**Background**

Households with mixed hard floors and carpet want them vacuumed and mopped daily without supervision. The product is a robot vacuum and mop that navigates by lidar and returns to an existing dock. It sells in the upper-middle range: cost matters, but cleaning edges and corners well matters more. The maker's trade is plastic mouldings and small geared drives.

**Goals**

- Vacuum and mop in one pass at 0.25 m/s or more.
- Sweep a right-angled corner to within 10 mm of its apex, and mop to within 5 mm of a wall on one side.
- Keep wet cloths clear of carpet with 9 mm pile.
- Give at least 15 kPa of sealed suction at the fan.
- Hold 250 ml of dust (0.15 kg) and 0.08 kg of water, 60 ml of it usable.
- Run 40 minutes at full power. The rating is 14.4 V, 75 W.
- Let the owner clear tangled hair and change cloths without tools.

**Constraints**

- 200,000 a year.
- Turn on the spot within a 420 mm circle, loose bristles aside.
- Pass under furniture 115 mm above the floor, and notice when it is about to wedge there.
- Mass up to 4.5 kg, empty.
- Cross 20 mm door sills; stop at stairs; sense a collision from the front or either side.
- Indoor use with grit, hair and splashed water. Household safety to IEC 60335-2-2; any laser in class 1.
- The dock fixes these places, all symmetrical about the robot's centre line: two 20 V contacts, 32 mm apart and 39 mm above the floor; a water spout 64 mm above the floor; and a 20 x 24 mm dust suction opening in the underside, centred 140 mm ahead of the robot's rear face.
- The tool room can take on at most eight tools for toothed parts.
- Final assembly is by hand. Every lead must be plugged in with its socket in view.

---

Positions are in mm: x to the robot's left, y to the rear from the wheel axle, z up from the floor.

## What the floor and the furniture ask

The robot weighs 4.0 kg, or about 40 N. A full bin and tank add 0.23 kg. The load cases are a wall hit at 0.3 m/s, a 20 mm sill, two wet cloths dragging, and a sofa edge on the lidar turret.

## Decisions

**1. A round body, 350 mm across.** A square-fronted body of that width reaches corners directly, but its front corners lie 247 mm from the centre and need a 495 mm circle to turn. The round one passes. With everything drawn in, its widest parts are the mop pads, 189 mm from the centre, so it needs 378 mm. The price is that brush and mop must reach out, and come in again before a turn on the spot: with the right pad out, the circle is 434 mm.

**2. A side brush on a swinging arm.** With the robot against both walls, the corner is at (-175, -175). A brush fixed at the parked place, (-116, -94), would need bristles reaching 100 mm. A 54 mm arm carries the brush to (-121, -135), where the corner is 67 mm away and a 68 mm brush radius reaches it. Held by a screw, the brush could not be cleared of hair without a tool. Its hub therefore slips onto the drive's hexagon, and an 8 x 3 mm magnet holds it to a steel screw head, as on the mops.

**3. Two spinning pads, the right one on the same kind of arm.** A fixed pad at x = -67 would need a 108 mm radius to touch the wall, and would overlap its neighbour 134 mm away. Swung out by 45 degrees, the 133.6 mm pad reaches x = -175.3, level with the body's side. The left arm is clamped, which saves a motor, a spring and a sector.

**4. Arms that give way.** A 12-tooth pinion turns a sector cut from a 90-tooth gear, which carries the arm through a torsion spring. A knock folds the arm in at 0.17 to 0.28 N m, or 3 to 5 N at the brush axis, while the gears stand still.

**5. Lifts that hold without power.** Each arm rides in a carriage on two 4 mm steel pins. A gearmotor with an M4 screw of 0.7 mm pitch raises the brush by 10 mm and the mops by 14. The thread's lead angle is under 4 degrees, so it does not run back. Each mop holder also slides on its hub, 2 mm down and 2.5 up, and a spring presses it down with about 4 N. More would take weight off the wheels.

**6. One gear set for six drives.** Wheels, brush and mops need 64:1. Two 8:1 stages would need 96-tooth wheels 58 mm across; three stages of 12 to 48 teeth, module 0.6, fit a case 36 mm wide. The roller leaves out one cluster and takes a 24-tooth pinion for 8:1. The cluster needs two tools, because its acetal and its nylon shrink differently. With sector and swing pinion, this makes seven toothed tools. Acetal and nylon gears alternate in each of the six cases. At the wheel's 0.65 N m peak, the output tooth carries 0.65 / 0.0144 = 45 N, about 47 MPa on its 4 mm face with a form factor of 0.4. Acetal yields at about 65 MPa, so it bears this in short bursts only; tooth life is to be tested.

**7. Sprung wheels.** The 72 mm wheels hang on trailing arms that drop 28 degrees, or 30 mm. A spring of about 17 N on a 36.5 mm lever presses each wheel down with 17 x 36.5 / 63 = 9.8 N. A 688 bearing sits 6 mm from the tyre's middle, so the overhang is short.

**8. A floating roller.** The housing pivots at (22, 41), level with its air throat, so the foam seal there moves little. Turned back, an eccentric lets the housing ride on skids with the vanes 1.3 mm into the floor. Half a turn on, it holds the vanes 6 mm above the floor.

**9. A short air path down the middle.** Air runs from roller to bin, filter, duct and fan, then out at the rear. The bin sits directly over the dock's suction opening. Rubber flaps at the bin's inlet and dock port keep dirt in at rest.

**10. Weight in front.** Fan, tank and mops lie behind the axle. Full bin and tank shift the centre of mass back by (0.15 x 40 + 0.08 x 130) / 4.23 = 4 mm. A steel bar of 74 x 20 x 30 mm weighs 0.35 kg and, at y = -118, brings it forward by 10 mm. It is dead mass, accepted to keep the caster down.

**11. A bumper on diamond slots.** Two pegs let it go 4 mm straight back, or 2 mm back and 2 across, so flank hits register too. Stopping 4 kg from 0.3 m/s takes 0.18 J, or 45 N averaged over 4 mm. The turret's cover floats 1.1 mm on four springs above two switches.

## What each drive needs and gets

- **Wheels:** two pads drag about 8 N x 0.8 = 6.4 N. The motors give 6 mN m x 64, less a fifth for losses, or 0.3 N m. That is 8.3 N a wheel and 17 N in all, at 80 rpm.
- **Mops:** 4 N x 0.8 x 47 mm mean radius = 0.15 N m; rated 0.18.
- **Roller:** 0.07 N m at 1,200 rpm is 8.8 W; the motor is rated 12 W.
- **Arm swing:** up to 0.28 N m against the spring; rated 0.35.
- **Roller lift:** about 7 N x 2.5 mm = 17.5 mN m plus friction; rated 50.

## Making

- **Visible shells, bumper, housings:** moulded ABS. Slides are kept to side openings and undercuts.
- **Chassis and bottom cover:** PC-ABS V0, because they enclose the battery.
- **Gear cases:** PBT-GF30, for steady centre distances. **Carriages and wheel hubs:** PA6-GF30.
- **Bin:** clear PC, so the fill shows. **Tank:** PP, welded.
- **Guide pins and caster stem:** cold-headed. **Contacts:** stamped brass. **Seals and pads:** die cut. **Roller tube and counterweight:** sawn. **Gears:** moulded acetal and nylon. **Tyres and roller vanes:** moulded TPE and rubber. **Springs:** coiled.
- **Bought:** motors, fan, pump, lidar, camera, sensors, battery, bearings, fasteners and magnets.

## Leads and tubes

All leads and tubes end on the chassis, the modules it carries or the bumper, none on the top shell or bottom cover. Forks hold the long runs, and loops follow the moving arms. The left and right wheel leads have the same plug, but neither is long enough to reach the other's socket.

## Assembly and service

1. Build six gear cases; put three into their carriages.
2. Fit sensors, contacts and caster to the chassis, then the roller module under its pivot caps.
3. Pin in the wheel arms, fit the hoods, hook the springs.
4. Fit lift motors and arms; press in the guide pins.
5. Add duct, fan, tank, pump, counterweight, board and lidar.
6. Slide on the bumper, screw on its strips and plug every lead into the board while it lies open.
7. Close the top from below; add the battery, plug it in and fit the bottom cover.
8. Fit roller, guard, brush, mops, bin and lid.

The lid, bin, mops, side brush and roller guard come off by hand. The battery lies behind the bottom cover: mops and side brush come off first, then seven screws.

## Check against the brief

The model that follows does not have cliff sensors behind the wheels yet, and this holds up its release.

- **Speed:** met, 0.30 m/s. With the right pad out, one pass leaves a 42 mm strip between the pads unmopped. That misses mopping in one pass along a wall: will the buyer accept that the next lane covers the strip? With the pad in, it mops 134 mm to each side of the centre line, so that lane may lie only 134 - 42 = 92 mm further from the wall.
- **Corner and wall:** met on geometry with the body at the walls: the bristles reach the apex (10 mm allowed) and the pad the wall (5 mm allowed). Bristle bend and wall following are to be tested.
- **Carpet:** met. The pads rise 14 mm less 2 of float; about 10.5 mm remains after play, against 9 mm of pile. The sag of a soaked cloth is to be tested.
- **Suction:** met with the fan at 60 W, by its 19 kPa rating. Missed on hard floor with all drives loaded: at the 41 W then left to it, expect about 19 x (41 / 60)^(2/3) = 14.7 kPa, just short of 15. That takes about 60 x (15 / 19)^(3/2) = 42 W: the other drives must save 1 W, or the fan must be more efficient. The loss to the mouth is to be tested.
- **Dust and water:** met for dust, about 280 ml beside the filter (250 needed), and for usable water, about 70 ml above the outlet (60 needed). Not shown for 0.08 kg in all: the tank holds about 80 ml brimful, so it must grow a little to allow for tolerances.
- **Running time:** met, 5.2 Ah x 14.4 V / 75 W = 60 minutes against 40.
- **75 W rating:** met by a limit in the controller; the average is to be tested. With all drives loaded and the fan at 60 W, the robot would draw 6.5 A x 14.4 V = 94 W. The controller then holds the fan to 60 - (94 - 75) = 41 W; as that may leave less than 15 kPa, it also stops the lifted mops on carpet. On hard floor the mops must turn, and the shortfall stays. Stopping them frees about 2 x 5 W x 0.15 / 0.18 = 8 W, and with 49 W the fan should give 19 x (49 / 60)^(2/3) = 16.6 kPa, which has to be measured.
- **No tools:** met for roller, cloths and side brush; the grip of the brush's magnet is to be tested on carpet. The caster does not come out; if hair cannot be pulled off it in place, which is to be tested, it must unclip.
- **Turning circle, height, mass:** met, 378 mm of 420 with the arms drawn in (missed with the right mop out, 434 mm, so it must come in first), 103.8 mm of 115 and 4.0 kg of 4.5.
- **Wedging and collision:** provided for; trip forces to be tested.
- **Sill:** to be tested. The cover's front ramp reaches 22.5 mm, but tyre grip decides the climb.
- **Stairs:** missed in reverse, to be tested forward. The four cliff sensors look down at the front and sides; reversing is blind, and the robot could fall on someone below. Cliff sensors must be added behind the wheels to stop it in reverse; their number and places among the pads have to be worked out.
- **Dock places:** met on the centre line: contacts 32 mm apart at 39 mm, spout at 64 mm, and a dust opening centred 140 mm ahead of the rear face. Missed by 0.4 mm in that opening's length: it measures 20.4 x 23.6 mm against 20 x 24, so it must be lengthened to 24.
- **Safety, laser class, grit and splashed water:** to be tested.
- **Toothed tools:** met, seven of eight.
- **Leads in view:** met; the board is plugged before the top goes on, the battery before the bottom cover.
- **Volume:** the processes suit 200,000 a year. **Cost:** not costed.

One more point is open: both parked pads stand 14 mm past the rim at the rear, and there neither can fold away from a knock. The load on arms and guide pins in a reversing knock must be worked out, and the reversing speed limited to suit.

design.py (build123d, millimetres) builds the pieces and their assembly, and ends with product, the parts list, where each made piece names the folder of its shop programs. Its other words: bodies: what moves as one, the first standing still; joins: how the copies of a body hold; joints: a tree, each at 0 in the pose drawn; stops: copies that meet at the end of a range; couples: gears, screws, belts and cables; followers: pushed along until they touch; rolls: how it runs on the floor; springs: their two ends; cables: drawn only; order: each copy with the way it comes from, and how far; show: about six seconds of the product at work; along: threaded on before the wire is fixed; bends: pressed aside as the other moves; limbs: a latch, tab or flap that bends as part of its piece; yearly: how many are made in a year; spec: the ratings, loads, sizes and flows of such a product; drives: what moves each axis; tools: tool points with their payload. Part 1 of 4:

FILE: design.py
"""Robot vacuum and mop with a lidar turret. It drives toward -y; its right side is -x."""
from math import acos, asin, atan2, cos, degrees, hypot, pi, radians, sin, tan

from build123d import *


# ---- Body
RADIUS, HEIGHT = 175, 103.8
WALL, THIN, DRAFT, TALL_DRAFT = 2.2, 1.8, 1, 0.6
BELLY, BELLY_FLAT, BELLY_EDGE, COVER_WALL, MOP_ROOF, BRUSH_ROOF = 11, 128, 22.6, 2.3, 21.5, 17.5
FLOOR_UNDER, FLOOR = 25, 27.8  # chassis floor
DECK_UNDER, DECK, PANEL_UNDER, TOP = 75.2, 77.6, 79, 82
PANEL_R, LID_R, DECK_R, SKIRT_IN = 163, 171, 166, 172.6
SPLIT_Y = 7  # where the rear wall begins
SEAM = [(-180, -54), (-113, -54), (-94, -65), (94, -65), (113, -54), (180, -54)]
TURRET_Y, TURRET_RING, TURRET_EAVES, TURRET_TOP = -62, 92, 74.4, 67.4
RING_TOP, EAVES_Z, CAP_Z = 83.3, 89, 101
TURRET_GIVE, LEG_R, CUP_Z, PLUNGER_ANGLES, LIDAR_FOOT_R, LIDAR_FOOT = 1.1, 40.5, 70.5, (10, 250), 38, 3.5  # the turret floats on four springs over two switches
SWITCH_HEADINGS = (90, 270)
CAGE_Z, LEG_END, FLANGE_R = DECK + TURRET_GIVE, CUP_Z - 1.2, TURRET_RING / 2 - 2.2
SCOOP_W, SCOOP_Y, SCOOP_Z = 28, 163, 73  # lets a fingertip under the lid
KEY_Y, KEY_PITCH, KEY_LENGTH, KEY_WIDTH = -132, 20, 62, 16
VENT_YS, VENT_Z = (17, 21.5, 26, 30.5), 52
TOWERS = [(-35, -117), (115, -90), (158.5, 12), (-158.5, 12), (131, 87), (-131, 87)]
TOWER_TOP = 68
PANEL_SCREWS = [(s * x, y) for s in (1, -1) for x, y in ((105, -110), (50, -141))]
PANEL_BOSS_Z = 73
LID_MAGNETS = [(-110, 85), (110, 85)]
COVER_SCREWS = [(74, -116), (-91, -71), (-154, 29), (-101, 27), (146, 54), (-157, 57), (0, 159)]
COVER_SEAT = 23.2
CLIFFS = [(51.5, -149, 19), (-51.5, -149, 161), (156, -25, 81), (-156, -25, 99)]
CLIFF_EAR, CLIFF_SEAT = 14, 31
CARPET, CARPET_SOCKET = (-40, -131), 4.5
DUST_PORT, DRAIN = (-10.2, 23, 10.2, 46.6), (0, 146)
COVER_R, ARM_GAP_R, ARM_GAP, LIP_RUN, LIP_Z = 166, 162, (213, 256), 7.5, 22.5  # the cover's front edge is a ramp that rides up a 22 mm sill
LIPS = [(COVER_R, 180, ARM_GAP[0]), (ARM_GAP_R, 244, ARM_GAP[1]), (COVER_R, ARM_GAP[1], 360)]
# The counterweight keeps the caster down with bin and tank full and the mops lifted
WEIGHT, WEIGHT_Z, WEIGHT_SCREWS = (16, -128, 90, -108), (30.2, 60.2), [(34, -118), (84, -118)]

# ---- Bumper
BUMPER_Z, STRIP_Z, STRIP_IN, STROKE, BOSS_TOP = 24.8, 23.2, 167, 4, 32.5
STRIP_SCREW_R, STRIP_SCREWS = 170.4, (244.6, 298, 326, 356, 184, 207)
SLIDE_PEG, PEG_D, SLANT = (160, -3), 4.5, STROKE * sin(radians(45))  # the bumper gives along both diagonals
NOTCH_ANGLE, NOTCH_TOP = 228, 39.5
EDGE_ANGLE, EDGE_Z = 199, 49.5
BEZEL_Z, BEZEL_W, BEZEL_H, RECESS_W, RECESS_H = 50.5, 130, 43, 114.4, 37.4
RECESS_FLOOR, WINDOW_SEAT, WINDOW_FACE, WINDOW_W, WINDOW_H = 150, 168.3, 169.5, 55, 29
LENS_PITCH, LENS_DROP, LAMP_RISE, LASER_X, CAMERA_EAR, CAMERA_SEAT = 10, 5.5, 7.5, 53, 30.5, 154
SPRING_X, SPRING_SEAT_Y, FLAG_X, FLAG_Z, BEAM_Y, BARRIER_Y, BARRIER_Z = 42, -134, 28, 34, -139.5, -136.5, 30

# ---- Gear set of all six drives. In a gear case z = 0 is the plate's outer face, and x runs from motor to output.
MODULE, SHIFT, BACKLASH = 0.6, 0.3, 0.15
PINION_TEETH, WHEEL_TEETH, ROLLER_PINION_TEETH, SECTOR_TEETH = 12, 48, 24, 90
STAGE = MODULE * (PINION_TEETH + WHEEL_TEETH) / 2
ARM = 3 * STAGE
ROLLER_REACH = STAGE + MODULE * (ROLLER_PINION_TEETH + WHEEL_TEETH) / 2
PLATE, CEILING, CASE_TOP, CASE_R, CASE_WALL = 1.8, 12.9, 14.7, 18, 1.6
OUTPUT_Z, SECOND_Z, FIRST_Z, PINION_Z, ROLLER_PINION_Z = 2.2, 2.1, 5.2, 9.2, 6.3
PINION_FACE, WHEEL_FACE, OUTPUT_FACE = 4.5, 2.8, 4
GEAR_PIN, PIN_FOOT, PIN_COLLAR, LEAD_IN = 12, {SECOND_Z: 0.9, FIRST_Z: 2}, 1.9, 0.35  # each pin is shut in between plate and cover
BOSS_END, HEX_TOP, HEX_END, HEX_FLATS, GATE_MARK = -8, -8.4, -14.4, 6.4, 0.1
MOTOR_HOLES, N20_HOLES = 8.5, 4.5  # half the pitch of the screws in a 370 can and an N20 gearbox
ARM_SCREWS = [(x, s * 15.2) for x in (7, ARM - STAGE / 2) for s in (1, -1)]
WHEEL_CASE_SCREWS = [(7, 13.6), (7, -13.6), *ARM_SCREWS[2:]]
ROLLER_CASE_SCREWS = [(x, s * y) for x, y in ((11, 14), (ROLLER_REACH - STAGE / 2, 15)) for s in (1, -1)]
ROLLER_EARS = [(22, -21), (22, 21)]  # front, rear
CASE_DOWELS, ROLLER_DOWELS, DOWEL_D, DOWEL_LENGTH = [(-12.3, 0), (27, 15.2)], [(-12.3, 0), (ROLLER_REACH, 19.6)], 2, 4.6  # they enter the cover before the pins do

# ---- Wheels and caster
TYRE_D, TYRE_W, RIM_D, TREAD_BLOCKS, WHEEL_PLATE_X = 72, 22, 60, 18, 132
AXLE_Z = TYRE_D / 2
TRAIN_SLOPE, DROP = 14, 28
WHEEL_MOTOR = (-ARM * cos(radians(TRAIN_SLOPE)), AXLE_Z + ARM * sin(radians(TRAIN_SLOPE)))
WHEEL_PIVOT, SPRING_PEG, WHEEL_SPRING_X, SPRING_HOOK_Y = (-63, 32), (-55, 68.5), 138, 16.5  # y, z
INNER_LUG, OUTER_LUG, PIVOT_PIN_X = (104, 114), (134.1, 140), 107.7  # the hood shuts the pin in
HOOD_IN, HOOD_OUT, HOOD_FRONT, HOOD_REAR, HOOD_TOP = 106, 150, -70.5, 39.4, 75
SWITCH, BUTTON_OFFSET, BUTTON_TIP, BUTTON_STROKE = (5, 12.8, 6.5), 4, 8.3, 1.2  # subminiature microswitch, which trips at 0.5 of its stroke
CAN_D, STOP_X, DROP_PRESS = 24.4, 103.2, 0.8  # the motor's can presses the drop switch over the last 4 degrees of the drop
HOOD_SCREWS = [(138, -75), (143, 45), (101.5, 12)]
CASTER_Y, CASTER_TRAIL, CASTER_D, CASTER_W, WELL_D, STEM_SEAT, SKID_ANGLE = -134, 11, 23, 22, 49, 43.2, 34

# ---- Swing and lift of side brush and mops
SIDE_PIVOT, MOP_PIVOT, SIDE_Z, MOP_Z = (-69, -120), (90, 53), 21, 24
SIDE_OUT, MOP_PARKED, SWING, SIDE_LIFT, MOP_LIFT = 196, 65, 45, 10, 14  # less float and play, a mop clears the floor by 10.5
SIDE_CARRIAGE, MOP_CARRIAGE = 88, 170
SIDE_SECTOR, MOP_SECTOR = SIDE_CARRIAGE - SIDE_OUT + SWING / 2, MOP_CARRIAGE - MOP_PARKED - SWING / 2
JOURNAL_D, RING_Z, CARRIAGE_Z, CARRIAGE_TOP, SECTOR_Z, SECTOR_PLATE, SECTOR_FACE = 34, 14.8, 28.7, 30.7, 30.8, 2.2, 4.2
SECTOR_D, SECTOR_RING, SECTOR_SCREW_R, LOCK_R, STOP_R, STOP_D, STOP_ANGLE, NUT_SCREWS = 36.6, 42.4, 14.7, 22, 23.2, 3.2, 135, [(0, 6), (0, -6)]
SECTOR_TOP, KEY_ANGLE, LEG_ANGLE, CAP_TOP = SECTOR_Z + SECTOR_PLATE, 10, 102, 36.4  # a knocked arm folds in against its spring, while its sector stands
SWING_SPRING = dict(wire=1.3, radius=22.3, turns=1.5, pitch=1.35, bend=2.6, leg=1.5, preload=70)
SWING_X = MODULE * (SECTOR_TEETH + PINION_TEETH) / 2
LIFT_X, LIFT_FACE, LIFT_PITCH, GUIDES, PIN_LENGTH = 46.5, 24.2, 0.7, [(38, 14), (38, -14)], 44
BUSH_Z, BUSH_TOP, BUSH_BORE, HEAD_SUNK = 13, 34, 4.1, 0.2
MOP_FLOAT, MOP_SLOT, MOP_CAP_Z, MOP_WELL_Z, MOP_FLANGE_Z = (-2, 2.5), 28.5, 4.2, 3.4, 14  # each holder slides on its hub, and a spring presses it on the floor
PAD_D, PAD_THICK, PAD_BOSS_D, BRUSH_R, HEAD_D = 133.6, 5, 35, 68, 36
BRUSH_ANGLE = SIDE_OUT + 52.5

# ---- Roller
ROLLER_Y, ROLLER_Z, ROLLER_D, TUBE_D, VANES, VANE_TWIST = -35, 22.5, 45, 24, 6, 42
ROLLER_ENDS, CHAMBER_ENDS, CHAMBER_R, ROLLER_PLATE_X, HOUSING_RIM = (-87.4, 80), (-91, 80.6), 23.5, 83, 11
TUBE_END, IDLE_X, ROLLER_TILT = 73.2, ROLLER_ENDS[0] - 1.3, 9.5  # the roller tilts out round its driver
DRIVER_X, DRIVER_END, DRIVER_D, SPLINES = 70, 66, 16.9, 6  # a crowned spline
ROLLER_LEAN, ROLLER_RANGE, ROLLER_PIVOT, ROLLER_ARM_X, SADDLE_X = 35, (-2.6, 6.4), (22, 41), (67.5, 73), 77.5  # pivot at the height of the throat
CAM, CAM_R, CAM_THROW, CAM_X, CAM_PEG_R, CAM_TURNED = (-11, 47), 6, 2.5, -98.5, 4.6, 65  # turned back from here, the cam leaves the housing to the floor
THROAT_W, THROAT_Y, THROAT_Z, SEAL_W = 44, 1.9, (34.5, 45.5), 5.5
THROAT_HALF, THROAT_TOP = THROAT_W / 2 + SEAL_W - THIN, THROAT_Z[1] + SEAL_W
GUARD, GUARD_Z, SKID_Z, MOUTH, LATCH = (-105, -61, 105, 3), 3, 0.8, (-91, -48.5, 81, -21.5), (28, 61)
SKIDS = [(x, -13) for x in (-78, -23, 15, 70)]
LATCH_Y, LATCH_THICK, BARB, BARB_W, TONGUE_YS = -6.2, 2.6, 1.5, 7, (-52, -48)

# ---- Bin, air, water and power
BIN = [(-64, 7, 5), (64, 7, 5), (64, 58, 5), (55, 74, 5), (-55, 74, 5), (-64, 58, 5)]
BIN_FLOOR, BIN_RIM, BIN_LID, FILTER_W, AIR_WINDOW = 28, 73.4, 74.8, 84, (-36, 36, 36, 66)
BIN_HALF, CLASP_Y, CLASP_Z = BIN[1][0], 33, 62
DUCT_FRONT, DUCT_ROOF, FAN_Y, FAN_Z, FAN_EAR_Z, EXHAUST = 77, 42, 123, 44.1, 50, (-35, 46, -13, 60)
FAN_EARS = [(33, 146), (-33, 100)]
DUCT_SCREWS = [(45.5, 82), (-45.5, 82), (-45.5, 128)]
TANK = [(46, 123, 4), (89, 123, 19), (90, 100, 4), (126, 100, 4), (126, 111, 4), (86, 145, 20), (46, 162, 4)]
TANK_TOP, TANK_WALL, TANK_VENT, TANK_SCREWS, NIPPLES = 74, 1.6, (70, 135), [(112, 95.5), (40, 159.5)], [(153.5, 34), (135, 66)]
TUBE, SPIGOT, SPIGOT_BORE = 4, 3.2, 1.4  # silicone tube 4 x 2.5, stretched over each spigot
PUMP, PUMP_EARS, PUMP_SEAT = (-64, 143), [(-78.5, 141), (-49.5, 145)], 34
NOZZLES = [(103, 90), (-92, 134)]
VALVE_Z, MAST_Y, BEACON_Z, CONTACT_X, CONTACT_Y, CONTACT_Z = 64, 165.4, 50, 16, 165, 32.5
SPEAKER_ANGLE, SPEAKER_R, SPEAKER_H, LEVEL_SENSOR, BIN_SENSOR = 171, 164.6, 26, (120, 98.1), (68.2, 40)
BIN_PORT, BIN_MAGNET = (-8, 24.8, 8, 42), (59.1, 40, 32.8)
INLET_FLAP, INLET_FLAP_THICK, INLET_SEAT_Y, INLET_HINGE_Z = (-THROAT_W / 2 - 2.5, -14, THROAT_W / 2 + 2.5, 4), 0.6, 11.5, THROAT_Z[1] + 1  # the flap's y = 0 is its hinge
BATTERY, BATTERY_Z, LEAD_Y, LEAD_Z = (-45, -104.5, 89, -66.5), (18, 56), -79, 21.7
BOARD = [(-26, -139), (76, -139), (103, -112), (103, -65), (96, -65), (96, -32), (31, -32), (31, -65), (-42, -65), (-42, -108), (-26, -108)]
BOARD_Z, BOARD_THICK, BOARD_SCREWS = 62, 1.6, [(-11, -121), (11, -121), (84, -99), (68, -71)]
SOCKETS = {"battery": (97, LEAD_Y), "fan": (45, -42), "dock": (66, -36.5), "left wheel": (97, -101), "right wheel": (-21.5, -112), "roller": (78, -36.5), "side brush": (-37.5, -99), "left mop": (92, -43),
           "right mop": (57, -42), "pump": (57, -55.5), "lidar": (45, -62), "bumper": (32.5, -122), "left sensors": (89.5, -114), "right sensors": (-13.5, -110), "rear sensors": (92, -57)}

# ---- Holes for thread-forming screws of 2.9, 2.2 and 2 mm
PILOT_29, CLEAR_29, PILOT_22, CLEAR_22, PILOT_20 = 2.3, 3.2, 1.7, 2.5, 1.55
PIN_SEAT = 3.96  # grips a knurled or grooved 4 mm pin


# ======== Outlines and features

def polar(r, angle, about=(0, 0)):
    return about[0] + r * cos(radians(angle)), about[1] + r * sin(radians(angle))


def turn(point, angle, about=(0, 0)):
    x, y = point[0] - about[0], point[1] - about[1]
    return polar(hypot(x, y), degrees(atan2(y, x)) + angle, about)


def upward(face):
    return face if face.normal_at().Z > 0 else -face


def outline(*corners):
    """A polygon; a third number rounds that corner."""
    points, runs = [Vector(c[0], c[1]) for c in corners], []
    for k, (p, corner) in enumerate(zip(points, corners)):
        radius = corner[2] if len(corner) > 2 else 0
        if not radius:
            runs.append([p])
            continue
        a, b = (points[k - 1] - p).normalized(), (points[(k + 1) % len(points)] - p).normalized()
        half = acos(a.dot(b)) / 2
        runs.append([p + a * (radius / tan(half)), p + (a + b).normalized() * (radius / sin(half) - radius), p + b * (radius / tan(half))])
    edges = []
    for run, following in zip(runs, runs[1:] + runs[:1]):
        if len(run) == 3:
            edges.append(Edge.make_three_point_arc(*run))
        if (following[0] - run[-1]).length > 1e-6:
            edges.append(Edge.make_line(run[-1], following[0]))
    return upward(Face(Wire(edges)))


def rect(x0, y0, x1, y1, r=0):
    return outline((x0, y0, r), (x1, y0, r), (x1, y1, r), (x0, y1, r))


def oblong(w, h, r=0, at=(0, 0), angle=0):
    return Pos(*at) * Rot(0, 0, angle) * rect(-w / 2, -h / 2, w / 2, h / 2, r)


def disc(d, at=(0, 0)):
    return Face(Wire.make_circle(d / 2, Plane((at[0], at[1], 0))))


def discs(d, places):
    return [disc(d, at) for at in places]


def hexagon(flats, at=(0, 0)):
    return outline(*(polar(flats / 2 / cos(pi / 6), 60 * k, at) for k in range(6)))


def hexagons(flats, places):
    return [hexagon(flats, at) for at in places]


def capsule(a, b, d, d_end=None):
    """Two circles and their tangents."""
    ra, rb = d / 2, (d_end or d) / 2
    way, lean = degrees(atan2(b[1] - a[1], b[0] - a[0])), degrees(acos((ra - rb) / hypot(b[0] - a[0], b[1] - a[1])))
    tail, head = [polar(ra, way + t, a) for t in (lean, 180, -lean)], [polar(rb, way + t, b) for t in (-lean, 0, lean)]
    return upward(Face(Wire([Edge.make_three_point_arc(*tail), Edge.make_line(tail[2], head[0]), Edge.make_three_point_arc(*head), Edge.make_line(head[2], tail[0])])))


def band(r0, r1, a0, a1, about=(0, 0)):
    """A sector of a ring."""
    outer, inner = [polar(r1, a, about) for a in (a0, (a0 + a1) / 2, a1)], [polar(r0, a, about) for a in (a1, (a0 + a1) / 2, a0)]
    return upward(Face(Wire([Edge.make_three_point_arc(*outer), Edge.make_line(outer[2], inner[0]), Edge.make_three_point_arc(*inner), Edge.make_line(inner[2], outer[0])])))


def single(shapes):
    """The one face that a 2D boolean leaves."""
    return upward(max(shapes.faces(), key=lambda f: f.area))


def merged(first, *others):
    return single(first.fuse(*others).clean())


def grown(face, by):
    return upward(Face(face.outer_wire().offset_2d(by, kind=Kind.INTERSECTION)))


def prism(face, z0, z1, draft=DRAFT, on=Plane.XY):
    """An extrusion that has the outline's size at z0 and narrows toward z1."""
    solid = Solid.extrude(Pos(0, 0, z0) * face, (0, 0, z1 - z0))
    if draft:
        sides = [f for f in solid.faces() if abs(f.normal_at().Z) < 0.5]
        solid = solid.draft(sides, Plane((0, 0, z0), z_dir=(0, 0, 1 if z1 > z0 else -1)), draft)
    return solid if on is Plane.XY else on.location * solid


def lathe(profile, at=(0, 0), a0=0, a1=360):
    """A profile of (radius, z) corners, revolved about an upright axis."""
    return Pos(*at) * Rot(0, 0, a0) * Solid.revolve(Plane.XZ.location * outline(*profile), a1 - a0, Axis.Z)


def blend(lower, z0, upper, z1):
    return Solid.make_loft([(Pos(0, 0, z0) * lower).outer_wire(), (Pos(0, 0, z1) * upper).outer_wire()], ruled=True)


def listed(faces):
    return faces if isinstance(faces, list) else [faces]


def pad(faces, z0, z1, draft=DRAFT, on=Plane.XY):
    add([prism(f, z0, z1, draft, on) for f in listed(faces)])


def pocket(faces, z0, z1, draft=DRAFT, on=Plane.XY):
    add([prism(f, z0, z1, draft, on) for f in listed(faces)], mode=Mode.SUBTRACT)


def pierce(faces, z0, z1, on=Plane.XY):
    pocket(faces, z0, z1, 0, on)


def pilot(d, places, mouth, end):
    """Cored holes for thread-forming screws, a little over d at the mouth."""
    pocket(discs(d + 0.1, places), mouth, end, 0.7)


def remove(solids):
    add(solids, mode=Mode.SUBTRACT)


def countersink(places, d, z, way=1, sunk=0):
    """Seats for flat heads of 2 d, from the face at z along way; the heads lie so far below it."""
    mouth, bore = d + 0.05 + sunk, d / 2 + 0.1
    remove([lathe([(0, z - way), (mouth, z - way), (mouth, z), (bore, z + way * (mouth - bore)), (bore, z + way * (d + 0.5)), (0, z + way * (d + 0.5))], at) for at in places])


def lead_in(d, places, z, way=1):
    """Chamfers the mouths of holes that run from the face at z along way."""
    remove([lathe([(0, z), (d / 2 + LEAD_IN, z), (d / 2, z + way * LEAD_IN), (0, z + way * LEAD_IN)], at) for at in places])


def round_top(part, z, radius):
    """Rounds the outer edge of the face at that height."""
    face = max((f for f in part.faces().filter_by(Plane.XY) if abs(f.center().Z - z) < 1e-4), key=lambda f: f.area)
    fillet(face.outer_wire().edges(), radius)


def teeth(count, shift, first=0.0, only=None):
    """An involute gear with a tooth at the angle first; only: so many teeth, closed toward the axis as a sector."""
    pitch, pressure = MODULE * count / 2, radians(20)
    base, root, tip = pitch * cos(pressure), pitch + MODULE * (shift - 1.25), pitch + MODULE * (1 + shift)
    thick = MODULE * (pi / 2 + 2 * shift * tan(pressure)) - BACKLASH / 2
    half = lambda r: degrees(thick / 2 / pitch + tan(pressure) - pressure - tan(acos(min(base / r, 1))) + acos(min(base / r, 1)))
    foot = base if base > root + 0.1 else root
    edges, last = [], None
    for k in range(only or count):
        a = first + 360 / count * k
        rise, fall = ([polar(r, a + s * half(r)) for r in (foot, (foot + tip) / 2, tip)] for s in (-1, 1))
        start, end = polar(root, a - half(root)), polar(root, a + half(root))
        edges += [Edge.make_line(last, start)] if last else []
        edges += [Edge.make_line(start, rise[0])] if foot > root else []
        edges += [Edge.make_three_point_arc(*rise), Edge.make_line(rise[2], fall[2]), Edge.make_three_point_arc(*fall[::-1])]
        edges += [Edge.make_line(fall[0], end)] if foot > root else []
        last = end
    begin = polar(root, first - half(root))
    edges += [Edge.make_line(last, (0, 0)), Edge.make_line((0, 0), begin)] if only else [Edge.make_line(last, begin)]
    return upward(Face(Wire(edges)))


def wheel_teeth():
    return teeth(WHEEL_TEETH, -SHIFT, 180 / WHEEL_TEETH)


def d_shaft(play=0.0):
    """The 3 mm shaft of an N20 gearmotor, 2.5 over its flat."""
    return single(disc(3 + play) - rect(-2, 1 + play / 2, 2, 2))


def sweep_room(pivot, a0, a1, d):
    """What an arm of that width covers as it swings."""
    ends = [capsule(pivot, polar(ARM, a, pivot), d) for a in (a0, a1)]
    return merged(band(5, ARM + d / 2, a0, a1, pivot), *ends)


def sweep_slot(pivot, a0, a1, d):
    """What the arm's head covers."""
    mid = (a0 + a1) / 2
    outer, inner = [polar(ARM + d / 2, a, pivot) for a in (a0, mid, a1)], [polar(ARM - d / 2, a, pivot) for a in (a1, mid, a0)]
    noses = polar(d / 2, a1 + 90, polar(ARM, a1, pivot)), polar(d / 2, a0 - 90, polar(ARM, a0, pivot))
    arcs = [outer, (outer[2], noses[0], inner[0]), inner, (inner[2], noses[1], outer[0])]
    return upward(Face(Wire([Edge.make_three_point_arc(*a) for a in arcs])))


# ======== Frames of the modules

ALONG_X = Plane.YZ  # outlines in (y, z), extruded along x
ALONG_Y = Plane.XZ  # outlines in (x, z), extruded toward the front, -y
FLIP = Rot(180, 0, 0)
SIDES = (1, -1)  # left, right
RIGHT_MOP_PIVOT = (-MOP_PIVOT[0], MOP_PIVOT[1])
LEFT_MOP_ANGLE = 180 - MOP_PARKED
# side brush, left mop, right mop: pivot, height, heading of the arm and of its carriage, sector on the arm, lift
ARMS = [(SIDE_PIVOT, SIDE_Z, SIDE_OUT, SIDE_CARRIAGE, SIDE_SECTOR, SIDE_LIFT),
        (MOP_PIVOT, MOP_Z, LEFT_MOP_ANGLE, LEFT_MOP_ANGLE + MOP_SECTOR - 180, MOP_SECTOR - 180, MOP_LIFT),
        (RIGHT_MOP_PIVOT, MOP_Z, MOP_PARKED, MOP_CARRIAGE, MOP_SECTOR, MOP_LIFT)]
ARM_FRAMES = [Pos(*a[0], a[1]) * Rot(0, 0, a[2]) for a in ARMS]
CARRIAGE_FRAMES = [Pos(*a[0], a[1]) * Rot(0, 0, a[3]) for a in ARMS]
SECTOR_FRAMES = [Pos(*a[0], a[1]) * Rot(0, 0, a[2] + a[4]) for a in ARMS]
WHEEL_FRAMES = [Plane((s * WHEEL_PLATE_X, *WHEEL_MOTOR), (0, cos(radians(TRAIN_SLOPE)), -sin(radians(TRAIN_SLOPE))), (s, 0, 0)).location for s in SIDES]
ROLLER_MOTOR = polar(ROLLER_REACH, 90 - ROLLER_LEAN, (ROLLER_Y, ROLLER_Z))
ROLLER_FRAME = Plane((ROLLER_PLATE_X, *ROLLER_MOTOR), (0, -sin(radians(ROLLER_LEAN)), -cos(radians(ROLLER_LEAN))), (1, 0, 0)).location
BEZEL_FRAME = ALONG_Y.location * Pos(0, BEZEL_Z)
EDGE_FRAME = Rot(0, 0, EDGE_ANGLE - 270) * ALONG_Y.location * Pos(0, EDGE_Z)
CASTER_FRAME = Pos(0, CASTER_Y)
TURRET = (0, TURRET_Y)
TURRET_LEGS = [polar(LEG_R, 45 + 90 * k, TURRET) for k in range(4)]
PLUNGERS = [polar(LEG_R, a, TURRET) for a in PLUNGER_ANGLES]
LIDAR_FEET = [polar(LIDAR_FOOT_R, a, TURRET) for a in (200, 270, 340)]
SPEAKER_FRAME = Rot(0, 0, SPEAKER_ANGLE - 270) * ALONG_Y.location * Pos(0, VENT_Z)
CLIFF_SCREWS = [polar(CLIFF_EAR, angle, (x, y)) for x, y, angle in CLIFFS]


def on_carriage(arm, point):
    return turn((arm[0][0] + point[0], arm[0][1] + point[1]), arm[3], arm[0])


def on_wheel_plate(point, side):
    """A point (y, z) of the robot, in the gear case of that side."""
    x, y = turn((point[0] - WHEEL_MOTOR[0], point[1] - WHEEL_MOTOR[1]), TRAIN_SLOPE)
    return x, side * y


def on_roller_plate(point):
    place = (ROLLER_FRAME * Pos(*point)).position
    return place.Y, place.Z


def both(points):
    return [(s * x, y) for s in SIDES for x, y in points]


def from_turret(points):
    return [(x, y - TURRET_Y) for x, y in points]


def bumper_play(at, d, way=1):
    """What a round boss on the bumper covers as it gives; way -1: a fixed peg, seen from the bumper."""
    return oblong(d + SLANT, d + SLANT, d / 2, (at[0], at[1] + way * STROKE / 2), 45)


def across(side, x0, y0, x1, y1, r=0):
    """A rectangle on the left side, or its mirror image on the right."""
    return rect(min(side * x0, side * x1), y0, max(side * x0, side * x1), y1, r)


# ======== Chassis and covers

CHASSIS_R, CHASSIS_REAR_R, CHASSIS_SHIFT, WALL_TOP = 168.5, 172, 4.5, 70
SPRUE_STUB = (0, 8.5)
LOOM_FORKS = [(86.8, 21.7, 63, 128), (48, 115.2, 63, 108), (-86.2, 17.1, 46, 128), (-128.8, -76.1, 60, 167), (130.4, -77.5, 55.5, 18)]  # place, height and heading
DROPPED = turn(WHEEL_MOTOR, -DROP, WHEEL_PIVOT)
STOP_Z = DROPPED[1] - CAN_D / 2 - 0.05  # the motor's can lands here when the wheel has dropped
DROP_SWITCH = (DROPPED[0] + CAN_D / 2 + BUTTON_TIP - DROP_PRESS, DROPPED[1] - BUTTON_OFFSET)  # y of its base, z of its middle
SADDLE_SCREWS = [(SADDLE_X, ROLLER_PIVOT[0] + s * 7) for s in SIDES]


def lift_towers(by=0.0):
    return [(oblong(10.6 + by, 12.6 + by, by / 2 if by > 2 else 0, on_carriage(a, (LIFT_X, 0)), a[3]), a[1] + LIFT_FACE) for a in ARMS]


def lead_windows():
    """Where the leads of the lift motors leave their towers."""
    return [prism(oblong(7, 4.4, 0, polar(7, a[3] + side, on_carriage(a, (LIFT_X, 0))), a[3] + side), FLOOR_UNDER, FLOOR + 6) for a, side in zip(ARMS, (90, 0, 0))]


def saddles(inset):
    return [across(s, ROLLER_ARM_X[1] + 0.2 + inset, ROLLER_PIVOT[0] - 10.4 + inset, SADDLE_X + 3.4 - inset, ROLLER_PIVOT[0] + 10.4 - inset) for s in SIDES]


def battery_bay(by):
    return rect(BATTERY[0] - by, BATTERY[1] - by, BATTERY[2] + by, BATTERY[3] + by, 1.5 + by)


def cliff_windows(length, width):
    return [oblong(length, width, width / 2, (x, y), angle) for x, y, angle in CLIFFS]


def make_chassis():
    caster = (0, CASTER_Y)
    with BuildPart() as chassis:
        pad(merged(disc(2 * CHASSIS_R, (0, CHASSIS_SHIFT)) & rect(-180, -180, 180, SPLIT_Y + 1), disc(2 * CHASSIS_REAR_R) & rect(-180, SPLIT_Y + 1, 180, 180)), FLOOR_UNDER, FLOOR, 0)
        # stiffening walls, bin guides and the stops of the dropped wheels
        pad([band(169, 171.8, 5, 72), band(169, 171.8, 103, 164), band(158.2, 161, 297, 326)], FLOOR, WALL_TOP, TALL_DRAFT)
        pad([across(s, 63.8, 10, 66.6, 48) for s in SIDES], FLOOR, 53, TALL_DRAFT)
        pad(capsule((90.6, -102), (116, -109.6), 2), FLOOR, 42, TALL_DRAFT)
        pad([across(s, 30, 5, 58, 7.75) for s in SIDES], FLOOR, 31)  # the duct gasket presses the bin against these, and against the deck
        stop = lambda y0, y1: [across(s, STOP_X - 1.2, y0, STOP_X + 1.2, y1) for s in SIDES]
        pad(stop(-58, 3), FLOOR, STOP_Z)
        pad(across(-1, 99.4, CAM[0] - 7, 102.6, CAM[0] + 7), FLOOR, CAM[1] - CAM_R + CAM_THROW * cos(radians(CAM_TURNED)))
        # seats of the drop switches
        y, z = DROP_SWITCH
        pad(stop(y - SWITCH[2], y + 1), FLOOR, z - SWITCH[1] / 2)
        pad(stop(y - 0.04, y + 4), FLOOR, z + SWITCH[1] / 2, TALL_DRAFT)
        # battery bay, caster dome and its socket
        pad(battery_bay(2.9), FLOOR, BATTERY_Z[1] + 2.5, TALL_DRAFT)
        add(lathe([(0, FLOOR), (WELL_D / 2 + WALL, FLOOR), (WELL_D / 2 + WALL - 0.1, 30), (6.4, 30), (6.3, 35.3), (4.2, 35.3), (4, STEM_SEAT - 0.2), (0, STEM_SEAT - 0.2)], caster))
        # towers for the upper shell, the board and the lift motors
        pad(hexagons(10.6, TOWERS), FLOOR, TOWER_TOP, TALL_DRAFT)
        pad(hexagons(7.2, BOARD_SCREWS[:2]), FLOOR, BOARD_Z)
        pad(discs(5.4, BOARD_SCREWS[2:] + LIDAR_FEET), BATTERY_Z[1] + 1, BOARD_Z)
        for face, top in lift_towers(4.2):
            pad(face, FLOOR, top + THIN, TALL_DRAFT)
        for arm in ARMS:
            pad(discs(8.4, [on_carriage(arm, g) for g in GUIDES]), FLOOR, arm[1] + BUSH_Z)
        # bosses for cover, counterweight, cliff sensors, pump, contacts and light barriers
        pad(discs(6.4, COVER_SCREWS), FLOOR, 35)
        pad(discs(10, WEIGHT_SCREWS), FLOOR, WEIGHT_Z[0])
        pad(discs(5.4, CLIFF_SCREWS), FLOOR, CLIFF_SEAT)
        pad(discs(5.4, PUMP_EARS), FLOOR, PUMP_SEAT)
        pad([oblong(1.6, 8, 0, p) for p in both([(CONTACT_X + s * 6, CONTACT_Y) for s in SIDES])], FLOOR, CONTACT_Z + 1.5)
        pad(discs(5.4, both([(CONTACT_X, CONTACT_Y)])), FLOOR, CONTACT_Z)
        pad(discs(6, both([(FLAG_X, BARRIER_Y)])), FLOOR, BARRIER_Z)
        # mast of the refill valve and the dock sensor, cradle of the speaker, post of the level sensor, collar of the carpet sensor
        pad(oblong(13, 2.8, 0, (0, MAST_Y)), FLOOR, VALVE_Z + 3, TALL_DRAFT)
        pad([across(s, 4.4, MAST_Y - 5.6, 6.3, MAST_Y) for s in SIDES], FLOOR, VALVE_Z - 6, TALL_DRAFT)
        pad([across(s, 2.6, MAST_Y, 4.4, MAST_Y + 5.4) for s in SIDES], FLOOR, BEACON_Z - 3.5, TALL_DRAFT)
        pierce(outline((-4.03, VALVE_Z - 4.03, 4), (4.03, VALVE_Z - 4.03, 4), (4.15, VALVE_Z + 4), (-4.15, VALVE_Z + 4)), -MAST_Y - 2, -MAST_Y + 2, ALONG_Y)
        cradle = Rot(0, 0, SPEAKER_ANGLE)
        pad(cradle * rect(SPEAKER_R - 2.4, -7, SPEAKER_R + 0.08, 4), FLOOR, VENT_Z + 6, TALL_DRAFT)
        pad([cradle * rect(SPEAKER_R - 1, v - 0.9, SPEAKER_R + 6, v + 0.9) for v in (-4, 2.5)], FLOOR, VENT_Z - SPEAKER_H / 2)
        pad(oblong(7, 2.4, 0, (LEVEL_SENSOR[0], LEVEL_SENSOR[1] - 2.7)), FLOOR, 52, TALL_DRAFT)
        pad(disc(17.6, CARPET), FLOOR_UNDER, MOP_ROOF)
        pocket(disc(14.2, CARPET), MOP_ROOF, FLOOR_UNDER)
        # water nozzles, whose spouts reach through the bottom cover, and the stub of the sprue
        pad(discs(SPIGOT + 0.1, NOZZLES), FLOOR, 34)
        pad([*discs(SPIGOT + 0.4, NOZZLES), disc(5, SPRUE_STUB)], FLOOR_UNDER, MOP_ROOF, TALL_DRAFT)
        # forks that carry the long leads
        for x, y, z, angle in LOOM_FORKS:
            pad(oblong(2.6, 7.4, 0, (x, y), angle), FLOOR, z + 4, TALL_DRAFT)
            pad(oblong(7, 2.4, 0, (x, y), angle), FLOOR, z - 6, TALL_DRAFT)
            pocket(oblong(5, 3, 0, (x, y), angle), z + 4, z - 2)
        # seats of the bumper springs
        seat = [(-5.6, -6), (-3.7, -6), (-3.7, 0), (3.7, 0), (3.7, -6), (5.6, -6), (5.6, 2.4), (-5.6, 2.4)]
        pad([Pos(s * SPRING_X, SPRING_SEAT_Y - 0.24) * outline(*seat) for s in SIDES], FLOOR, BEZEL_Z + 5, TALL_DRAFT)
        pad([oblong(2, 6.6, 0, (s * SPRING_X, SPRING_SEAT_Y - 2.7)) for s in SIDES], FLOOR, BEZEL_Z - 3.6, TALL_DRAFT)
        # lugs of the wheel arms, saddles of the roller housing
        y, z = WHEEL_PIVOT
        lug = outline((y - 4.4, FLOOR - 1), (y + 4.4, FLOOR - 1), (y + 4.2, z + 4.2, 4.1), (y - 4.2, z + 4.2, 4.1))
        for s in SIDES:
            for x0, x1 in (INNER_LUG, OUTER_LUG):
                add(prism(lug, s * x0, s * x1, 0, ALONG_X) & prism(across(s, x0, y - 6, x1, y + 6), FLOOR - 1, z + 6, TALL_DRAFT))
            pierce(disc(4.1, WHEEL_PIVOT), s * (PIVOT_PIN_X - 0.1), s * (OUTER_LUG[1] + 1), ALONG_X)
        y, z = ROLLER_PIVOT
        pad(saddles(0), FLOOR, z + 2.1, TALL_DRAFT)
        for s in SIDES:
            pierce(outline((y - 2.1, z - 2.1, 2.05), (y + 2.1, z - 2.1, 2.05), (y + 2.2, z + 3), (y - 2.2, z + 3)), s * 72, s * (ROLLER_ARM_X[0] + 12.2), ALONG_X)
        # rooms that open downward
        pocket(battery_bay(0.7), FLOOR_UNDER, BATTERY_Z[1] + 0.3, TALL_DRAFT)
        remove(lathe([(0, 24), (WELL_D / 2, 24), (WELL_D / 2, 27.5), (4.4, 27.5), (4.3, 33.2), (2.08, 33.2), (2.08, 44), (0, 44)], caster))
        pocket(hexagons(7, TOWERS), FLOOR_UNDER, TOWER_TOP - 2, TALL_DRAFT)
        pocket(hexagons(4.2, BOARD_SCREWS[:2]), FLOOR_UNDER, BOARD_Z - 6)
        for face, top in lift_towers(0.3):
            pocket(face, FLOOR_UNDER, top, TALL_DRAFT)
        pocket(saddles(1.9), FLOOR_UNDER, z - 3.8, TALL_DRAFT)
        remove(lead_windows())
        # openings of the modules
        pierce([across(s, INNER_LUG[1], WHEEL_PIVOT[0] - 4, OUTER_LUG[0], -50) for s in SIDES], FLOOR_UNDER - 1, FLOOR + 0.01)
        pierce([rect(-99, -63.2, 99, 4, 2), *(across(s, 108.3, -57, 147.7, 38, 2) for s in SIDES), rect(DUST_PORT[0] - 1.5, DUST_PORT[1] - 2, DUST_PORT[2] + 1.5, DUST_PORT[3] + 1.5, 2),
                sweep_room(SIDE_PIVOT, SIDE_OUT - SWING, SIDE_OUT, 2 * CASE_R + 1.6), sweep_room(RIGHT_MOP_PIVOT, MOP_PARKED, MOP_PARKED + SWING, 2 * CASE_R + 1.6),
                capsule(MOP_PIVOT, polar(ARM, LEFT_MOP_ANGLE, MOP_PIVOT), 2 * CASE_R + 1.6), *cliff_windows(18.3, 8.7), oblong(7.4, 5, 0.5, (CARPET[0], CARPET[1] + CARPET_SOCKET))], FLOOR_UNDER - 0.01, FLOOR + 0.01)
        pierce([oblong(15, 13.4, 1, on_carriage(ARMS[0], (SWING_X - 1.8, 0)), SIDE_CARRIAGE), *(bumper_play(polar(STRIP_SCREW_R, a), 6.4) for a in STRIP_SCREWS)], FLOOR_UNDER - 1, FLOOR + 0.01)
        pierce(oblong(14, 9, 2, (113, LEAD_Y)), FLOOR_UNDER - 1, FLOOR + 0.01)  # passes the battery's plug
        # holes
        pierce(discs(CLEAR_29, TOWERS), TOWER_TOP - 3, TOWER_TOP + 1)
        pierce(discs(PILOT_22, BOARD_SCREWS + LIDAR_FEET), BATTERY_Z[1] + 1.3, BOARD_Z + 1)  # blind, so that no screw reaches the battery
        pierce([*discs(PILOT_29, COVER_SCREWS), *discs(PILOT_22, [*PUMP_EARS, *CLIFF_SCREWS, *both([(CONTACT_X, CONTACT_Y)])]), *discs(4.5, WEIGHT_SCREWS),
                *discs(SPIGOT_BORE, NOZZLES), *discs(3.1, both([(FLAG_X, BARRIER_Y)]))], MOP_ROOF - 1, 36)
        pilot(PILOT_22, both(SADDLE_SCREWS), z + 2.1, z - 4)
        pierce(discs(PIN_SEAT, [on_carriage(a, g) for a in ARMS for g in GUIDES]), FLOOR_UNDER - 1, 40)
        for arm in ARMS:
            pierce(disc(4.3, on_carriage(arm, (LIFT_X, 0))), arm[1] + LIFT_FACE - 1, arm[1] + LIFT_FACE + 3)
            countersink([on_carriage(arm, (LIFT_X, s * N20_HOLES)) for s in SIDES], 1.6, arm[1] + LIFT_FACE + THIN, -1)
        countersink([*both(HOOD_SCREWS), *DUCT_SCREWS, *TANK_SCREWS], 3, FLOOR_UNDER)
    return chassis.part


def make_counterweight():
    with BuildPart() as weight:
        pad(rect(*WEIGHT), *WEIGHT_Z, 0)
        pierce(discs(4, WEIGHT_SCREWS), WEIGHT_Z[0], WEIGHT_Z[0] + 8)
        pierce(discs(3.3, WEIGHT_SCREWS), WEIGHT_Z[0], WEIGHT_Z[0] + 11)
        remove(Pos(0, 0, WEIGHT_Z[0]) * lathe([(0, 0), (4, 0), (4, 5.6), (0, 8)], COVER_SCREWS[0]))  # clears a boss of the chassis
    return weight.part


def above_belly(rise=0.0):
    """All that lies above the robot's underside, raised by so much."""
    mop_bay = outline((-200, 72), (-140, 33, 30), (84, 33, 50), (112, 45, 50), (139, 77, 30), (200, 105), (200, 200), (-200, 200))
    brush_bay = outline((-200, -56), (-112, -56, 8), (-100, -68, 10), (-68, -68, 12), (-68, -116, 20), (-200, -116))
    low = BELLY + rise
    bowl = lathe([(0, low), (BELLY_FLAT, low, 60), (180, BELLY_EDGE + rise), (180, 40 + rise), (0, 40 + rise)], a0=90, a1=450)
    return bowl - prism(mop_bay, MOP_ROOF + rise, low - 0.5, -45) - prism(brush_bay, BRUSH_ROOF + rise, low - 0.5, -45)


def belly_z(r):
    return BELLY + (r - BELLY_FLAT) * (BELLY_EDGE - BELLY) / (180 - BELLY_FLAT)


def under_lip(rise=0.0):
    """The room under the ramp round the front of the cover, raised by so much."""
    ramp = lambda r, a0, a1: lathe([(r - LIP_RUN, BELLY), (r + 5, BELLY), (r + 5, LIP_Z + rise / 4), (r, LIP_Z + rise / 4), (r - LIP_RUN, belly_z(r - LIP_RUN) + rise)], a0=a0, a1=a1)
    return [ramp(*arc) for arc in LIPS]


def make_bottom_cover():
    caster = (0, CASTER_Y)
    plan = merged(disc(2 * COVER_R) & rect(-180, -180, 180, SPLIT_Y), disc(2 * 173.4) & rect(-180, SPLIT_Y, 180, 180))
    wheel_opening = [(108.5, -47.5, 1), (147.5, -47.5, 1), (147.5, 20, 1), (137, 20, 1), (137, 39, 1), (108.5, 39, 1)]
    lip = lambda r, a0, a1: lathe([(r - 11, belly_z(r - 11) + 1), (r + 1, belly_z(r + 1) + 1), (r + 1, STRIP_Z - 0.2), (r - 3.4, STRIP_Z - 0.2)], a0=a0, a1=a1)
    with BuildPart() as cover:
        add(above_belly())
        remove(above_belly(COVER_WALL))
        add([lip(*arc) for arc in LIPS])
        add(prism(single(plan - band(ARM_GAP_R, 170, *ARM_GAP) - band(164, 170, 284, 294) - band(164, 170, 345, 353)), 0, 30, 0), mode=Mode.INTERSECT)
        # bosses, caster well, collars and battery ribs stand on the skin
        inside = above_belly(COVER_WALL / 2)
        standing = [prism(f, BELLY, FLOOR_UNDER) for f in (*discs(10.4, COVER_SCREWS), disc(WELL_D + 4.4, caster))]
        collar = rect(DUST_PORT[0] - 3.6, 12, DUST_PORT[2] + 3.6, DUST_PORT[3] + 3.6, 3)  # the dust flap opens into it
        standing += [prism(collar, BELLY, FLOOR_UNDER, TALL_DRAFT) - prism(grown(collar, -1.6), BELLY, FLOOR_UNDER, -TALL_DRAFT)]
        standing += [prism(oblong(1.4, 34, 0, (x, (BATTERY[1] + BATTERY[3]) / 2)), BELLY, BATTERY_Z[0]) for x in (-35, 0, 30, 60)]
        standing += [prism(f, BELLY, FLOOR_UNDER, TALL_DRAFT) for s in SIDES for f in (across(s, 19, 12, 103, 13.6), across(s, 40, 13, 41.6, 26), across(s, 86, 13, 87.6, 26))]
        standing += [prism(f, BELLY, FLOOR_UNDER, TALL_DRAFT) for f in (rect(-46, -108.6, 62, -107), rect(92, -110, 93.6, -88), rect(93, -90.6, 128, -89), rect(40, -138, 41.6, -108))]
        standing += [prism(f, BELLY, STRIP_Z - 0.2) for s in SIDES for f in (across(s, SLIDE_PEG[0] - 2.6, SLIDE_PEG[1] - 7, SLIDE_PEG[0] + 2.6, SLIDE_PEG[1] + 5), across(s, 28, -162, 30, -154))]
        add([s & inside for s in standing])
        remove(under_lip())
        pad(discs(PEG_D, both([SLIDE_PEG])), STRIP_Z - 0.2, FLOOR_UNDER, 0)
        # the tongue and the island that stand between the pads
        pad(outline((-24, 44), (24, 44), (0, 76, 9)), MOP_ROOF, MOP_ROOF - 0.8, 30)
        pad(single(outline((-10, 140.5, 4), (10, 140.5, 4), (11.5, 165, 8), (19, 176), (-19, 176), (-11.5, 165, 8)) & disc(2 * 173)), MOP_ROOF, MOP_ROOF - 0.8, 30)
        pad(disc(5, DRAIN), MOP_ROOF - 0.8, MOP_ROOF - 1.6, 10)
        pierce([disc(1.6, DRAIN), *(oblong(13, 1.2, 0.5, (0, y)) for y in (165.6, 168, 170.4))], MOP_ROOF - 2, MOP_ROOF + COVER_WALL + 0.01)
        pocket(disc(WELL_D + 0.4, caster), BELLY - 1, FLOOR_UNDER + 1)
        pocket(disc(WELL_D, (0, CASTER_Y + 8.6)), BELLY - 0.1, BELLY + 1, 70)
        pocket(discs(6.6, COVER_SCREWS), BELLY - 1, COVER_SEAT)
        pierce([*discs(CLEAR_29, COVER_SCREWS), disc(14.8, CARPET), rect(*DUST_PORT, 1)], BELLY - 1, FLOOR_UNDER + 1)
        remove(prism(disc(26, CARPET), BELLY - 1, 20, 0) - above_belly(0.6))
        pierce(rect(-54, -100, 54, -64, 4), BELLY - 1, BELLY + 0.3)  # seat of the rating plate
        pierce(rect(-6, 51, 6, 61, 1), MOP_ROOF - 1, MOP_ROOF - 0.2)
        pierce([rect(GUARD[0] - 1, GUARD[1] - 2.6, GUARD[2] + 1, GUARD[3] + 2, 13), *(outline(*((s * x, y, r) for x, y, r in wheel_opening)) for s in SIDES), *cliff_windows(21, 11),
                sweep_slot(SIDE_PIVOT, SIDE_OUT - SWING, SIDE_OUT, HEAD_D + 2), sweep_slot(RIGHT_MOP_PIVOT, MOP_PARKED, MOP_PARKED + SWING, MOP_SLOT),
                disc(MOP_SLOT, polar(ARM, LEFT_MOP_ANGLE, MOP_PIVOT)), *discs(5, NOZZLES)], BELLY - 1, FLOOR_UNDER + 1)
    return cover.part


def vent_slots():
    return [outline((y - 1.2, VENT_Z - 8 + k, 0.6), (y + 1.2, VENT_Z - 7 + k, 0.6), (y + 1.2, VENT_Z + 8 - k, 0.6), (y - 1.2, VENT_Z + 7 - k, 0.6)) for y, k in zip(VENT_YS, (2, 0, 0, 2))]


def rear_openings():
    x0, z0, x1, z1 = EXHAUST
    grille = [rect(x, z0, x + 3.2, z1 + 4, 1.5) for x in (x0 - 3 + 5 * k for k in range(6))]
    return [*grille, *(oblong(11, 9, 1.5, (s * CONTACT_X, CONTACT_Z + 6.5)) for s in SIDES), disc(9, (0, VALVE_Z)), oblong(9, 6, 2, (0, BEACON_Z))]


def finger_scoop(wall=0.0):
    return prism(rect(-SCOOP_W / 2 - wall, SCOOP_Y - wall, SCOOP_W / 2 + wall, RADIUS + 8, 3 + wall), TOP, SCOOP_Z - wall, 3)

def lead_way(wall=0.0):
    """A channel in the deck for the lead of the right mop's motor, when that is lifted."""
    return oblong(12 + 2 * wall, 38 + 2 * wall, 3 + wall, (RIGHT_MOP_PIVOT[0], RIGHT_MOP_PIVOT[1] - 14))


def make_upper_shell():
    with BuildPart() as shell:
        add(lathe([(0, DECK_UNDER), (SKIRT_IN - 1.1, DECK_UNDER), (SKIRT_IN - 0.3, DECK_UNDER - 0.8), (SKIRT_IN + 0.25, 23.8), (RADIUS, 23.8), (RADIUS - 0.55, 79.5, 2.6), (LID_R + 0.4, 79.5), (LID_R + 0.3, DECK), (0, DECK)]))
        pocket(outline((-190, -190), (190, -190), (190, SPLIT_Y + 8), (SKIRT_IN - 0.2, SPLIT_Y - 0.6), (-SKIRT_IN + 0.2, SPLIT_Y - 0.6), (-190, SPLIT_Y + 8)), 23, 81, -TALL_DRAFT)
        pad(single(disc(2 * DECK_R) & rect(-180, -180, 180, SPLIT_Y + 2)), DECK_UNDER, DECK, 0)
        # under the deck
        pad([band(161.5, 163.5, 206, 247), band(161.5, 163.5, 293, 334)], DECK_UNDER, 71)
        pad(discs(6.4, TOWERS), DECK_UNDER, TOWER_TOP)
        pad(discs(9.4, PANEL_SCREWS), DECK_UNDER, PANEL_BOSS_Z - 1.5)
        pad(discs(9.4, LID_MAGNETS), DECK_UNDER, DECK - 3.6)
        pad(discs(9.6, TURRET_LEGS), DECK_UNDER, LEG_END)
        add(finger_scoop(WALL) & prism(disc(2 * SKIRT_IN + 1), DECK, 60, 0))
        remove(finger_scoop())
        pad(lead_way(2), DECK, DECK + 1)
        pocket(lead_way(), DECK_UNDER, DECK_UNDER + 1.2)
        pierce(discs(PILOT_29, TOWERS), TOWER_TOP - 1, DECK - 1.2)
        pocket(discs(5.8, PANEL_SCREWS), DECK, PANEL_BOSS_Z)
        pierce(discs(6.05, LID_MAGNETS), DECK - 2, DECK + 1)
        pocket(discs(7, TURRET_LEGS), DECK, CUP_Z)
        pierce(discs(5.1, TURRET_LEGS + PLUNGERS), LEG_END - 1, DECK + 1)
        pierce([*discs(CLEAR_22, PANEL_SCREWS), disc(70, TURRET), merged(Pos(0, 0.3) * grown(outline(*BIN), 0.4), oblong(2 * BIN_HALF + 5, 21.5, 1, (0, CLASP_Y))), *discs(5, [(k * KEY_PITCH, KEY_Y) for k in (-1, 0, 1)])], 70, DECK + 1)
        pierce(vent_slots(), -RADIUS - 1, -165, ALONG_X)
        pierce(rear_openings(), -RADIUS - 1, -160, ALONG_Y)
    return shell.part


def top_panel(plan, skirt):
    """A gloss panel with a rounded edge, its skirt and the turret's opening."""
    with BuildPart() as panel:
        pad(plan, DECK, TOP)
        round_top(panel, TOP, 1.6)
        pocket(skirt, DECK, PANEL_UNDER)
        remove(lathe([(0, DECK - 1), (TURRET_RING / 2 - 1.6, DECK - 1), (TURRET_RING / 2 - 1.6, TOP - 1.4), (TURRET_RING / 2 + 1, TOP + 0.8), (0, TOP + 0.8)], TURRET))
    return panel.part


def beside_seam(way):
    """The front (-1) or rear (1) side of the seam across the top."""
    line = [(x, y + way * 0.25, 20 if abs(x) < RADIUS else 0) for x, y in SEAM]
    return outline(*line, (180, way * 180), (-180, way * 180))


def make_front_panel():
    with BuildPart() as panel:
        add(top_panel(disc(2 * PANEL_R), disc(2 * PANEL_R - 3.6)))
        add(prism(beside_seam(-1), DECK - 1, TOP + 1, 0), mode=Mode.INTERSECT)
        pad(discs(5.4, PANEL_SCREWS), PANEL_UNDER, PANEL_BOSS_Z)
        pad([rect(x - 0.6, -135 + abs(x) / 4, x + 0.6, -72) for x in (-90, -65, 65, 90)], PANEL_UNDER, DECK, 0)
        pierce(discs(PILOT_22, PANEL_SCREWS), PANEL_BOSS_Z - 1, PANEL_UNDER + 0.4)
        pierce(oblong(KEY_LENGTH + 0.4, KEY_WIDTH + 0.4, KEY_WIDTH / 2 + 0.2, (0, KEY_Y)), DECK, TOP + 1)
    return panel.part


def lid_plan(inset):
    plan = merged(disc(2 * (PANEL_R - inset)), single(disc(2 * (LID_R - inset)) & rect(-180, SPLIT_Y + inset, 180, 180)))
    return plan.fillet_2d(2.2, [v for v in plan.vertices() if abs(v.Y - SPLIT_Y - inset) < 1e-3])


def lid_notch(beyond=0):
    return rect(-SCOOP_W / 2 + 2, SCOOP_Y, SCOOP_W / 2 - 2, RADIUS + beyond)


def make_lid():
    with BuildPart() as lid:
        add(top_panel(lid_plan(0), lid_plan(1.8)))
        add(prism(beside_seam(1), DECK - 1, TOP + 1, 0), mode=Mode.INTERSECT)
        pad([*discs(9, LID_MAGNETS), *(rect(x - 0.6, -45, x + 0.6, 135) for x in (-75, 75)), rect(-75, 100, 75, 101.2)], PANEL_UNDER, DECK, 0)
        pierce(discs(6.05, LID_MAGNETS), DECK - 1, DECK + 2)
        pierce(lid_notch(), DECK - 1, PANEL_UNDER)
    return lid.part


def make_rim_trim():
    with BuildPart() as trim:
        add(lathe([(PANEL_R + 0.3, DECK), (168, DECK), (168, DECK + 1.6, 0.8), (PANEL_R + 0.3, DECK + 1.6, 0.4)], a0=178.2, a1=361.8))
    return trim.part


def make_key_strip():
    keys = [(k * KEY_PITCH, 0) for k in (-1, 0, 1)]
    with BuildPart() as strip:
        pad(oblong(KEY_LENGTH + 6, KEY_WIDTH + 6, KEY_WIDTH / 2 + 3), DECK, PANEL_UNDER, 0)
        pad(oblong(KEY_LENGTH, KEY_WIDTH, KEY_WIDTH / 2), PANEL_UNDER, TOP + 1, 0)
        round_top(strip, TOP + 1, 0.7)
        pocket(discs(13, keys), DECK, TOP - 0.5)  # leaves a web that gives under a finger
        pad(discs(4.4, keys), TOP - 0.5, BOARD_Z + BOARD_THICK + 5.2)
        pierce([oblong(0.8, 6, 0, (s * KEY_PITCH / 2, 0)) for s in SIDES], TOP + 0.7, TOP + 2)
    return strip.part


def cage_radius(z):
    return TURRET_EAVES / 2 + (EAVES_Z - z) * tan(radians(2))


def make_turret_cage():
    eaves, top, legs = TURRET_EAVES / 2, TURRET_TOP / 2, from_turret(TURRET_LEGS)
    with BuildPart() as cage:
        add(lathe([(cage_radius(CAGE_Z), CAGE_Z), (FLANGE_R, CAGE_Z), (FLANGE_R, CAGE_Z + 1.2), (41.8, CAGE_Z + 1.2), (41.4, RING_TOP, 1.5), (cage_radius(RING_TOP), RING_TOP)]))
        add(lathe([(eaves - 2, EAVES_Z), (eaves, EAVES_Z), (top + 1.1, 97.5), (top + 0.7, 97.5), (top, CAP_Z), (top - 2, CAP_Z)]))
        post = lathe([(eaves - 1.7, CAGE_Z), (eaves + 1, CAGE_Z), (eaves + 1, RING_TOP - 1), (cage_radius(RING_TOP - 1), RING_TOP - 1), (eaves, EAVES_Z), (eaves - 2, EAVES_Z)])
        add([post & prism(oblong(10, 5.4, 0, polar(eaves, 90 * k), 90 * k), EAVES_Z, CAGE_Z) for k in range(4)])
        # legs that stand in the springs, and plungers over the switches
        remove(lathe([(39, CAGE_Z - 1), (40.4, CAGE_Z - 1), (40.2, RING_TOP - 2), (39.2, RING_TOP - 2)]) - [prism(f, CAGE_Z - 2, RING_TOP, -DRAFT) for f in discs(6.4, legs + from_turret(PLUNGERS))])
        pad(discs(4.8, legs), CAGE_Z, LEG_END, TALL_DRAFT)
        pad(discs(3, from_turret(PLUNGERS)), CAGE_Z, BOARD_Z + BOARD_THICK + BUTTON_TIP)
        pilot(PILOT_22, legs, LEG_END, CAGE_Z - 1)
    return cage.part


def make_turret_cap():
    top = TURRET_TOP / 2
    with BuildPart() as cap:
        add(lathe([(0, HEIGHT), (top - 0.7, HEIGHT, 0.8), (top - 0.02, CAP_Z + 0.8), (top, CAP_Z), (top - 2.1, CAP_Z), (top - 2.1, CAP_Z - 1.5), (top - 3.4, CAP_Z - 1.5), (top - 3.5, HEIGHT - 2), (0, HEIGHT - 2)]))
        pierce(discs(1.2, [polar(26, 90 + 120 * k) for k in range(3)]), HEIGHT - 3, HEIGHT + 1)  # ports of the microphone on the board
    return cap.part


# ======== Bumper

LIP_INSIDE = [(169, 79.9), (SKIRT_IN - 0.6, 79.15), (SKIRT_IN, 78.3)]


def bumper_room():
    """The bumper's inside, from the screw bosses up to the lip."""
    return [(0, BOSS_TOP), (SKIRT_IN, BOSS_TOP), *LIP_INSIDE[::-1], (0, 79.9)]


def arm_notch():
    flare = lambda w: outline((158, -w + 7), (182, -w - 7), (182, w + 7), (158, w - 7))
    arch = lathe([(160, 20), (180, 20), (180, NOTCH_TOP + 3), (160, NOTCH_TOP - 3.5)], a0=-30, a1=30)
    notch = arch & blend(flare(41), 20, flare(32), NOTCH_TOP + 8)
    corners = [e for e in notch.edges() if e.bounding_box().min.Z > 30 and e.bounding_box().size.Z > 3]
    return Rot(0, 0, NOTCH_ANGLE) * notch.solid().fillet(3.5, corners)


def edge_opening():
    return EDGE_FRAME * prism(oblong(21, 39, 10.5), RADIUS + 1, SKIRT_IN - 0.8, 48)
